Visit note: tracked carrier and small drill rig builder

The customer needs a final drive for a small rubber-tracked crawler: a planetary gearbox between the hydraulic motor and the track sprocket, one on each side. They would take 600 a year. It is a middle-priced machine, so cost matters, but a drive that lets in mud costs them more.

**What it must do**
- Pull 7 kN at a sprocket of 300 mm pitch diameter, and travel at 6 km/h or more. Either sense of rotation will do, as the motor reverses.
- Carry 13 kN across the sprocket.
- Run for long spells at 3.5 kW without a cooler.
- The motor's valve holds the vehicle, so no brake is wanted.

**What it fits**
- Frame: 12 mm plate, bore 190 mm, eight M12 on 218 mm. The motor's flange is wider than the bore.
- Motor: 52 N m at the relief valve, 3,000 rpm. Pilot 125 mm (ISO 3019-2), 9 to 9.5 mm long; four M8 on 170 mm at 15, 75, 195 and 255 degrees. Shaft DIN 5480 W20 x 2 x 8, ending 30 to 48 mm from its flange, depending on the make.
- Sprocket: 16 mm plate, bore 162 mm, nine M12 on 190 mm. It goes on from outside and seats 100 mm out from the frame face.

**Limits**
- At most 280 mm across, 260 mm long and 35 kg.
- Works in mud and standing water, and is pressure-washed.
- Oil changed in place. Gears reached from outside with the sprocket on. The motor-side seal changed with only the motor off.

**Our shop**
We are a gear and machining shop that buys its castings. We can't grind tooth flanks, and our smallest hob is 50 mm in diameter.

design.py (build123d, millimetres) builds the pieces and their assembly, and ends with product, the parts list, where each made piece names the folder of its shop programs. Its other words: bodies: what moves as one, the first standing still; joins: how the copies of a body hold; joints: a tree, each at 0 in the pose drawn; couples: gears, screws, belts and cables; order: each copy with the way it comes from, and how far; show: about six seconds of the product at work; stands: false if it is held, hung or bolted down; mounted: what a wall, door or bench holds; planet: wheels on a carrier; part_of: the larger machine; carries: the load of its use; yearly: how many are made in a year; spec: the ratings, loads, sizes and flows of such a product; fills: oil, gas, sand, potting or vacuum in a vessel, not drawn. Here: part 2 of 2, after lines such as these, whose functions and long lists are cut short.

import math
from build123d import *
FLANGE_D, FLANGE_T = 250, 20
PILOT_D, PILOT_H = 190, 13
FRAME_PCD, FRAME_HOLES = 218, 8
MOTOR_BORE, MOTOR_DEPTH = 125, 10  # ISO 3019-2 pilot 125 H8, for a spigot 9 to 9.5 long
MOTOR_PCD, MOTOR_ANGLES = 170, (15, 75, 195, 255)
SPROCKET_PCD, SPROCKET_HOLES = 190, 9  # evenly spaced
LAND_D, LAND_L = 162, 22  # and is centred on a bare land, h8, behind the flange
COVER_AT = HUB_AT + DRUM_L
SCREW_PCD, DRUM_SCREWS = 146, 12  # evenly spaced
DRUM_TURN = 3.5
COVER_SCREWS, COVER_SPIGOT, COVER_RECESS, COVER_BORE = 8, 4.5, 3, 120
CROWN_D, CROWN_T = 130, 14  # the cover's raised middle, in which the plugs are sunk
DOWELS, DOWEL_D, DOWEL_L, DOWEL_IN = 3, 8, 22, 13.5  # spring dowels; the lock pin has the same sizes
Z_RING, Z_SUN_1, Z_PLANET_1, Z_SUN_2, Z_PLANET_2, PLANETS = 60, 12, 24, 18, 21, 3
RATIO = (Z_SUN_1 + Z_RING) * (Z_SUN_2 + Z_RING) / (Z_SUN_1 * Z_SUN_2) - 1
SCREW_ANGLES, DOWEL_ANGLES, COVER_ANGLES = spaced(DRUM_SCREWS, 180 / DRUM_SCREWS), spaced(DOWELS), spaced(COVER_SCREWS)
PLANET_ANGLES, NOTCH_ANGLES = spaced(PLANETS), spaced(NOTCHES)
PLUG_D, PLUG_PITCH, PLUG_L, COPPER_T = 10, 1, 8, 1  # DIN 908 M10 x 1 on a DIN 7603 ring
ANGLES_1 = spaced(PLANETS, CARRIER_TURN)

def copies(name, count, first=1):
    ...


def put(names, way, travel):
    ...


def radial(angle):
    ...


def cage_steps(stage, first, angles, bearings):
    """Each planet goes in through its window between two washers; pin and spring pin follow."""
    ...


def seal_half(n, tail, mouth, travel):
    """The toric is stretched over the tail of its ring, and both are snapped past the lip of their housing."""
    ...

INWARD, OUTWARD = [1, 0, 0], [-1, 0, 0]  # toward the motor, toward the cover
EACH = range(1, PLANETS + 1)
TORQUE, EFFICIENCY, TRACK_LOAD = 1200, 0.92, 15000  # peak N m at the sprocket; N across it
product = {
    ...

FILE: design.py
    "order": [
        put("Spindle-1", OUTWARD, 150),
        {"group": "coupling", "steps": [put("Coupling-1", INWARD, 60), put(["Input inner ring-1", "Input outer ring-1"], INWARD, 40),
                                        put("Seal sleeve-1", INWARD, 30)]},
        put("@coupling", INWARD, 80), put("Circlip-1", INWARD, 45), put("Lip seal-1", INWARD, 40),
        put("Seat O-ring-1", OUTWARD, 120), put("Seal carrier-1", OUTWARD, 120), *seal_half(1, INWARD, OUTWARD, 120), put("Main cone-1", OUTWARD, 100),
        {"group": "hub", "steps": [put("Hub-1", OUTWARD, 70), put("Main cup-1", INWARD, 35), put("Main cup-2", OUTWARD, 45),
                                   put("Joint O-ring-1", OUTWARD, 15), *seal_half(2, OUTWARD, INWARD, 20)]},
        put("@hub", OUTWARD, 110), put("Main cone-2", OUTWARD, 70), put("Bearing nut-1", OUTWARD, 45), put("Sun thrust ring-1", OUTWARD, 10),
        # The drum is still off, so the lock pin is seen from the side as the carrier is turned to a notch of the nut
        {"group": "second stage", "steps": [*cage_steps("Second", 1 + PLANETS, PLANET_ANGLES, [[f"Second needles-{n}", f"Second needles-{n + PLANETS}"] for n in EACH]),
                                            put("Lock pin-1", INWARD, 20)]},
        put("@second stage", OUTWARD, 30),
        {"group": "drum", "steps": [put("Drum-1", OUTWARD, 110), put(copies("Dowel", DOWELS), INWARD, 20)]}, put("@drum", OUTWARD, 90),
        # The drum's screws go in from the side, between the two flanges
        *[{"put": [screw], "path": [[36, 0, 0], list(65 * radial(DRUM_TURN + a))]} for screw, a in zip(copies("Drum screw", DRUM_SCREWS), SCREW_ANGLES)],
        put("Second sun-1", OUTWARD, 75), put("Carrier thrust ring-1", OUTWARD, 45),
        {"group": "first stage", "steps": cage_steps("First", 1, ANGLES_1, [[[f"First needle cup-{n}", f"First needles-{n}"]] for n in EACH])},
        put("@first stage", OUTWARD, 45), put("Input shaft-1", OUTWARD, 170),
        {"group": "cover", "steps": [put("Cover-1", OUTWARD, 20), put("Cover thrust ring-1", INWARD, 15), put("Thrust pad-1", INWARD, 15),
                                     put("Cover O-ring-1", INWARD, 15)]},
        put("@cover", OUTWARD, 20), put(copies("Cover screw", COVER_SCREWS), OUTWARD, 25),
        put(copies("Sealing ring", 2), OUTWARD, 10), put(copies("Oil plug", 2), OUTWARD, 20),
    ],
    "show": [{"move": {"input": 180 * RATIO}, "seconds": 4, "steady": True}, {"move": {"input": 90 * RATIO}, "seconds": 2, "steady": True}],
    "carries": [{"on": ["Hub-1"], "newtons": TRACK_LOAD, "way": [0, 1, 0]}],  # the track's pull on the sprocket, put straight on the hub
    "fills": [{"in": "Drum-1", "of": "mineral oil", "litres": 0.3}],  # one bath up to the axis, in drum, hub and spindle
    "spec": {
        "work": [{"drive": "input", "by": "motor", "out": "drum", "travel": 360 / RATIO, "newtons": 1000 * TORQUE,
                  "rated": round(1000 * TORQUE / RATIO / EFFICIENCY)}],
        "loads": [{"joint": "drum", "newton_metres": TORQUE}],
        "size": [PILOT_H + COVER_AT + CROWN_T, FLANGE_D, FLANGE_D],
        "grams": 31200,
        "mates": [["Spindle-1", f"PCD {FRAME_PCD}"], ["Spindle-1", f"frame pilot {PILOT_D}"], ["Spindle-1", f"motor pilot {MOTOR_BORE}"],
                  ["Spindle-1", f"PCD {MOTOR_PCD}"], ["Spindle-1", "M8"], ["Coupling-1", "DIN 5480 N20x2x8"],
                  ["Hub-1", f"PCD {SPROCKET_PCD}"], ["Drum-1", f"sprocket pilot {LAND_D}"], ["Cover-1", f"M{PLUG_D}x{PLUG_PITCH}"]],
    },
    "stands": False,
    "mounted": ["Spindle-1"],
    "part_of": "crawler undercarriage",
}
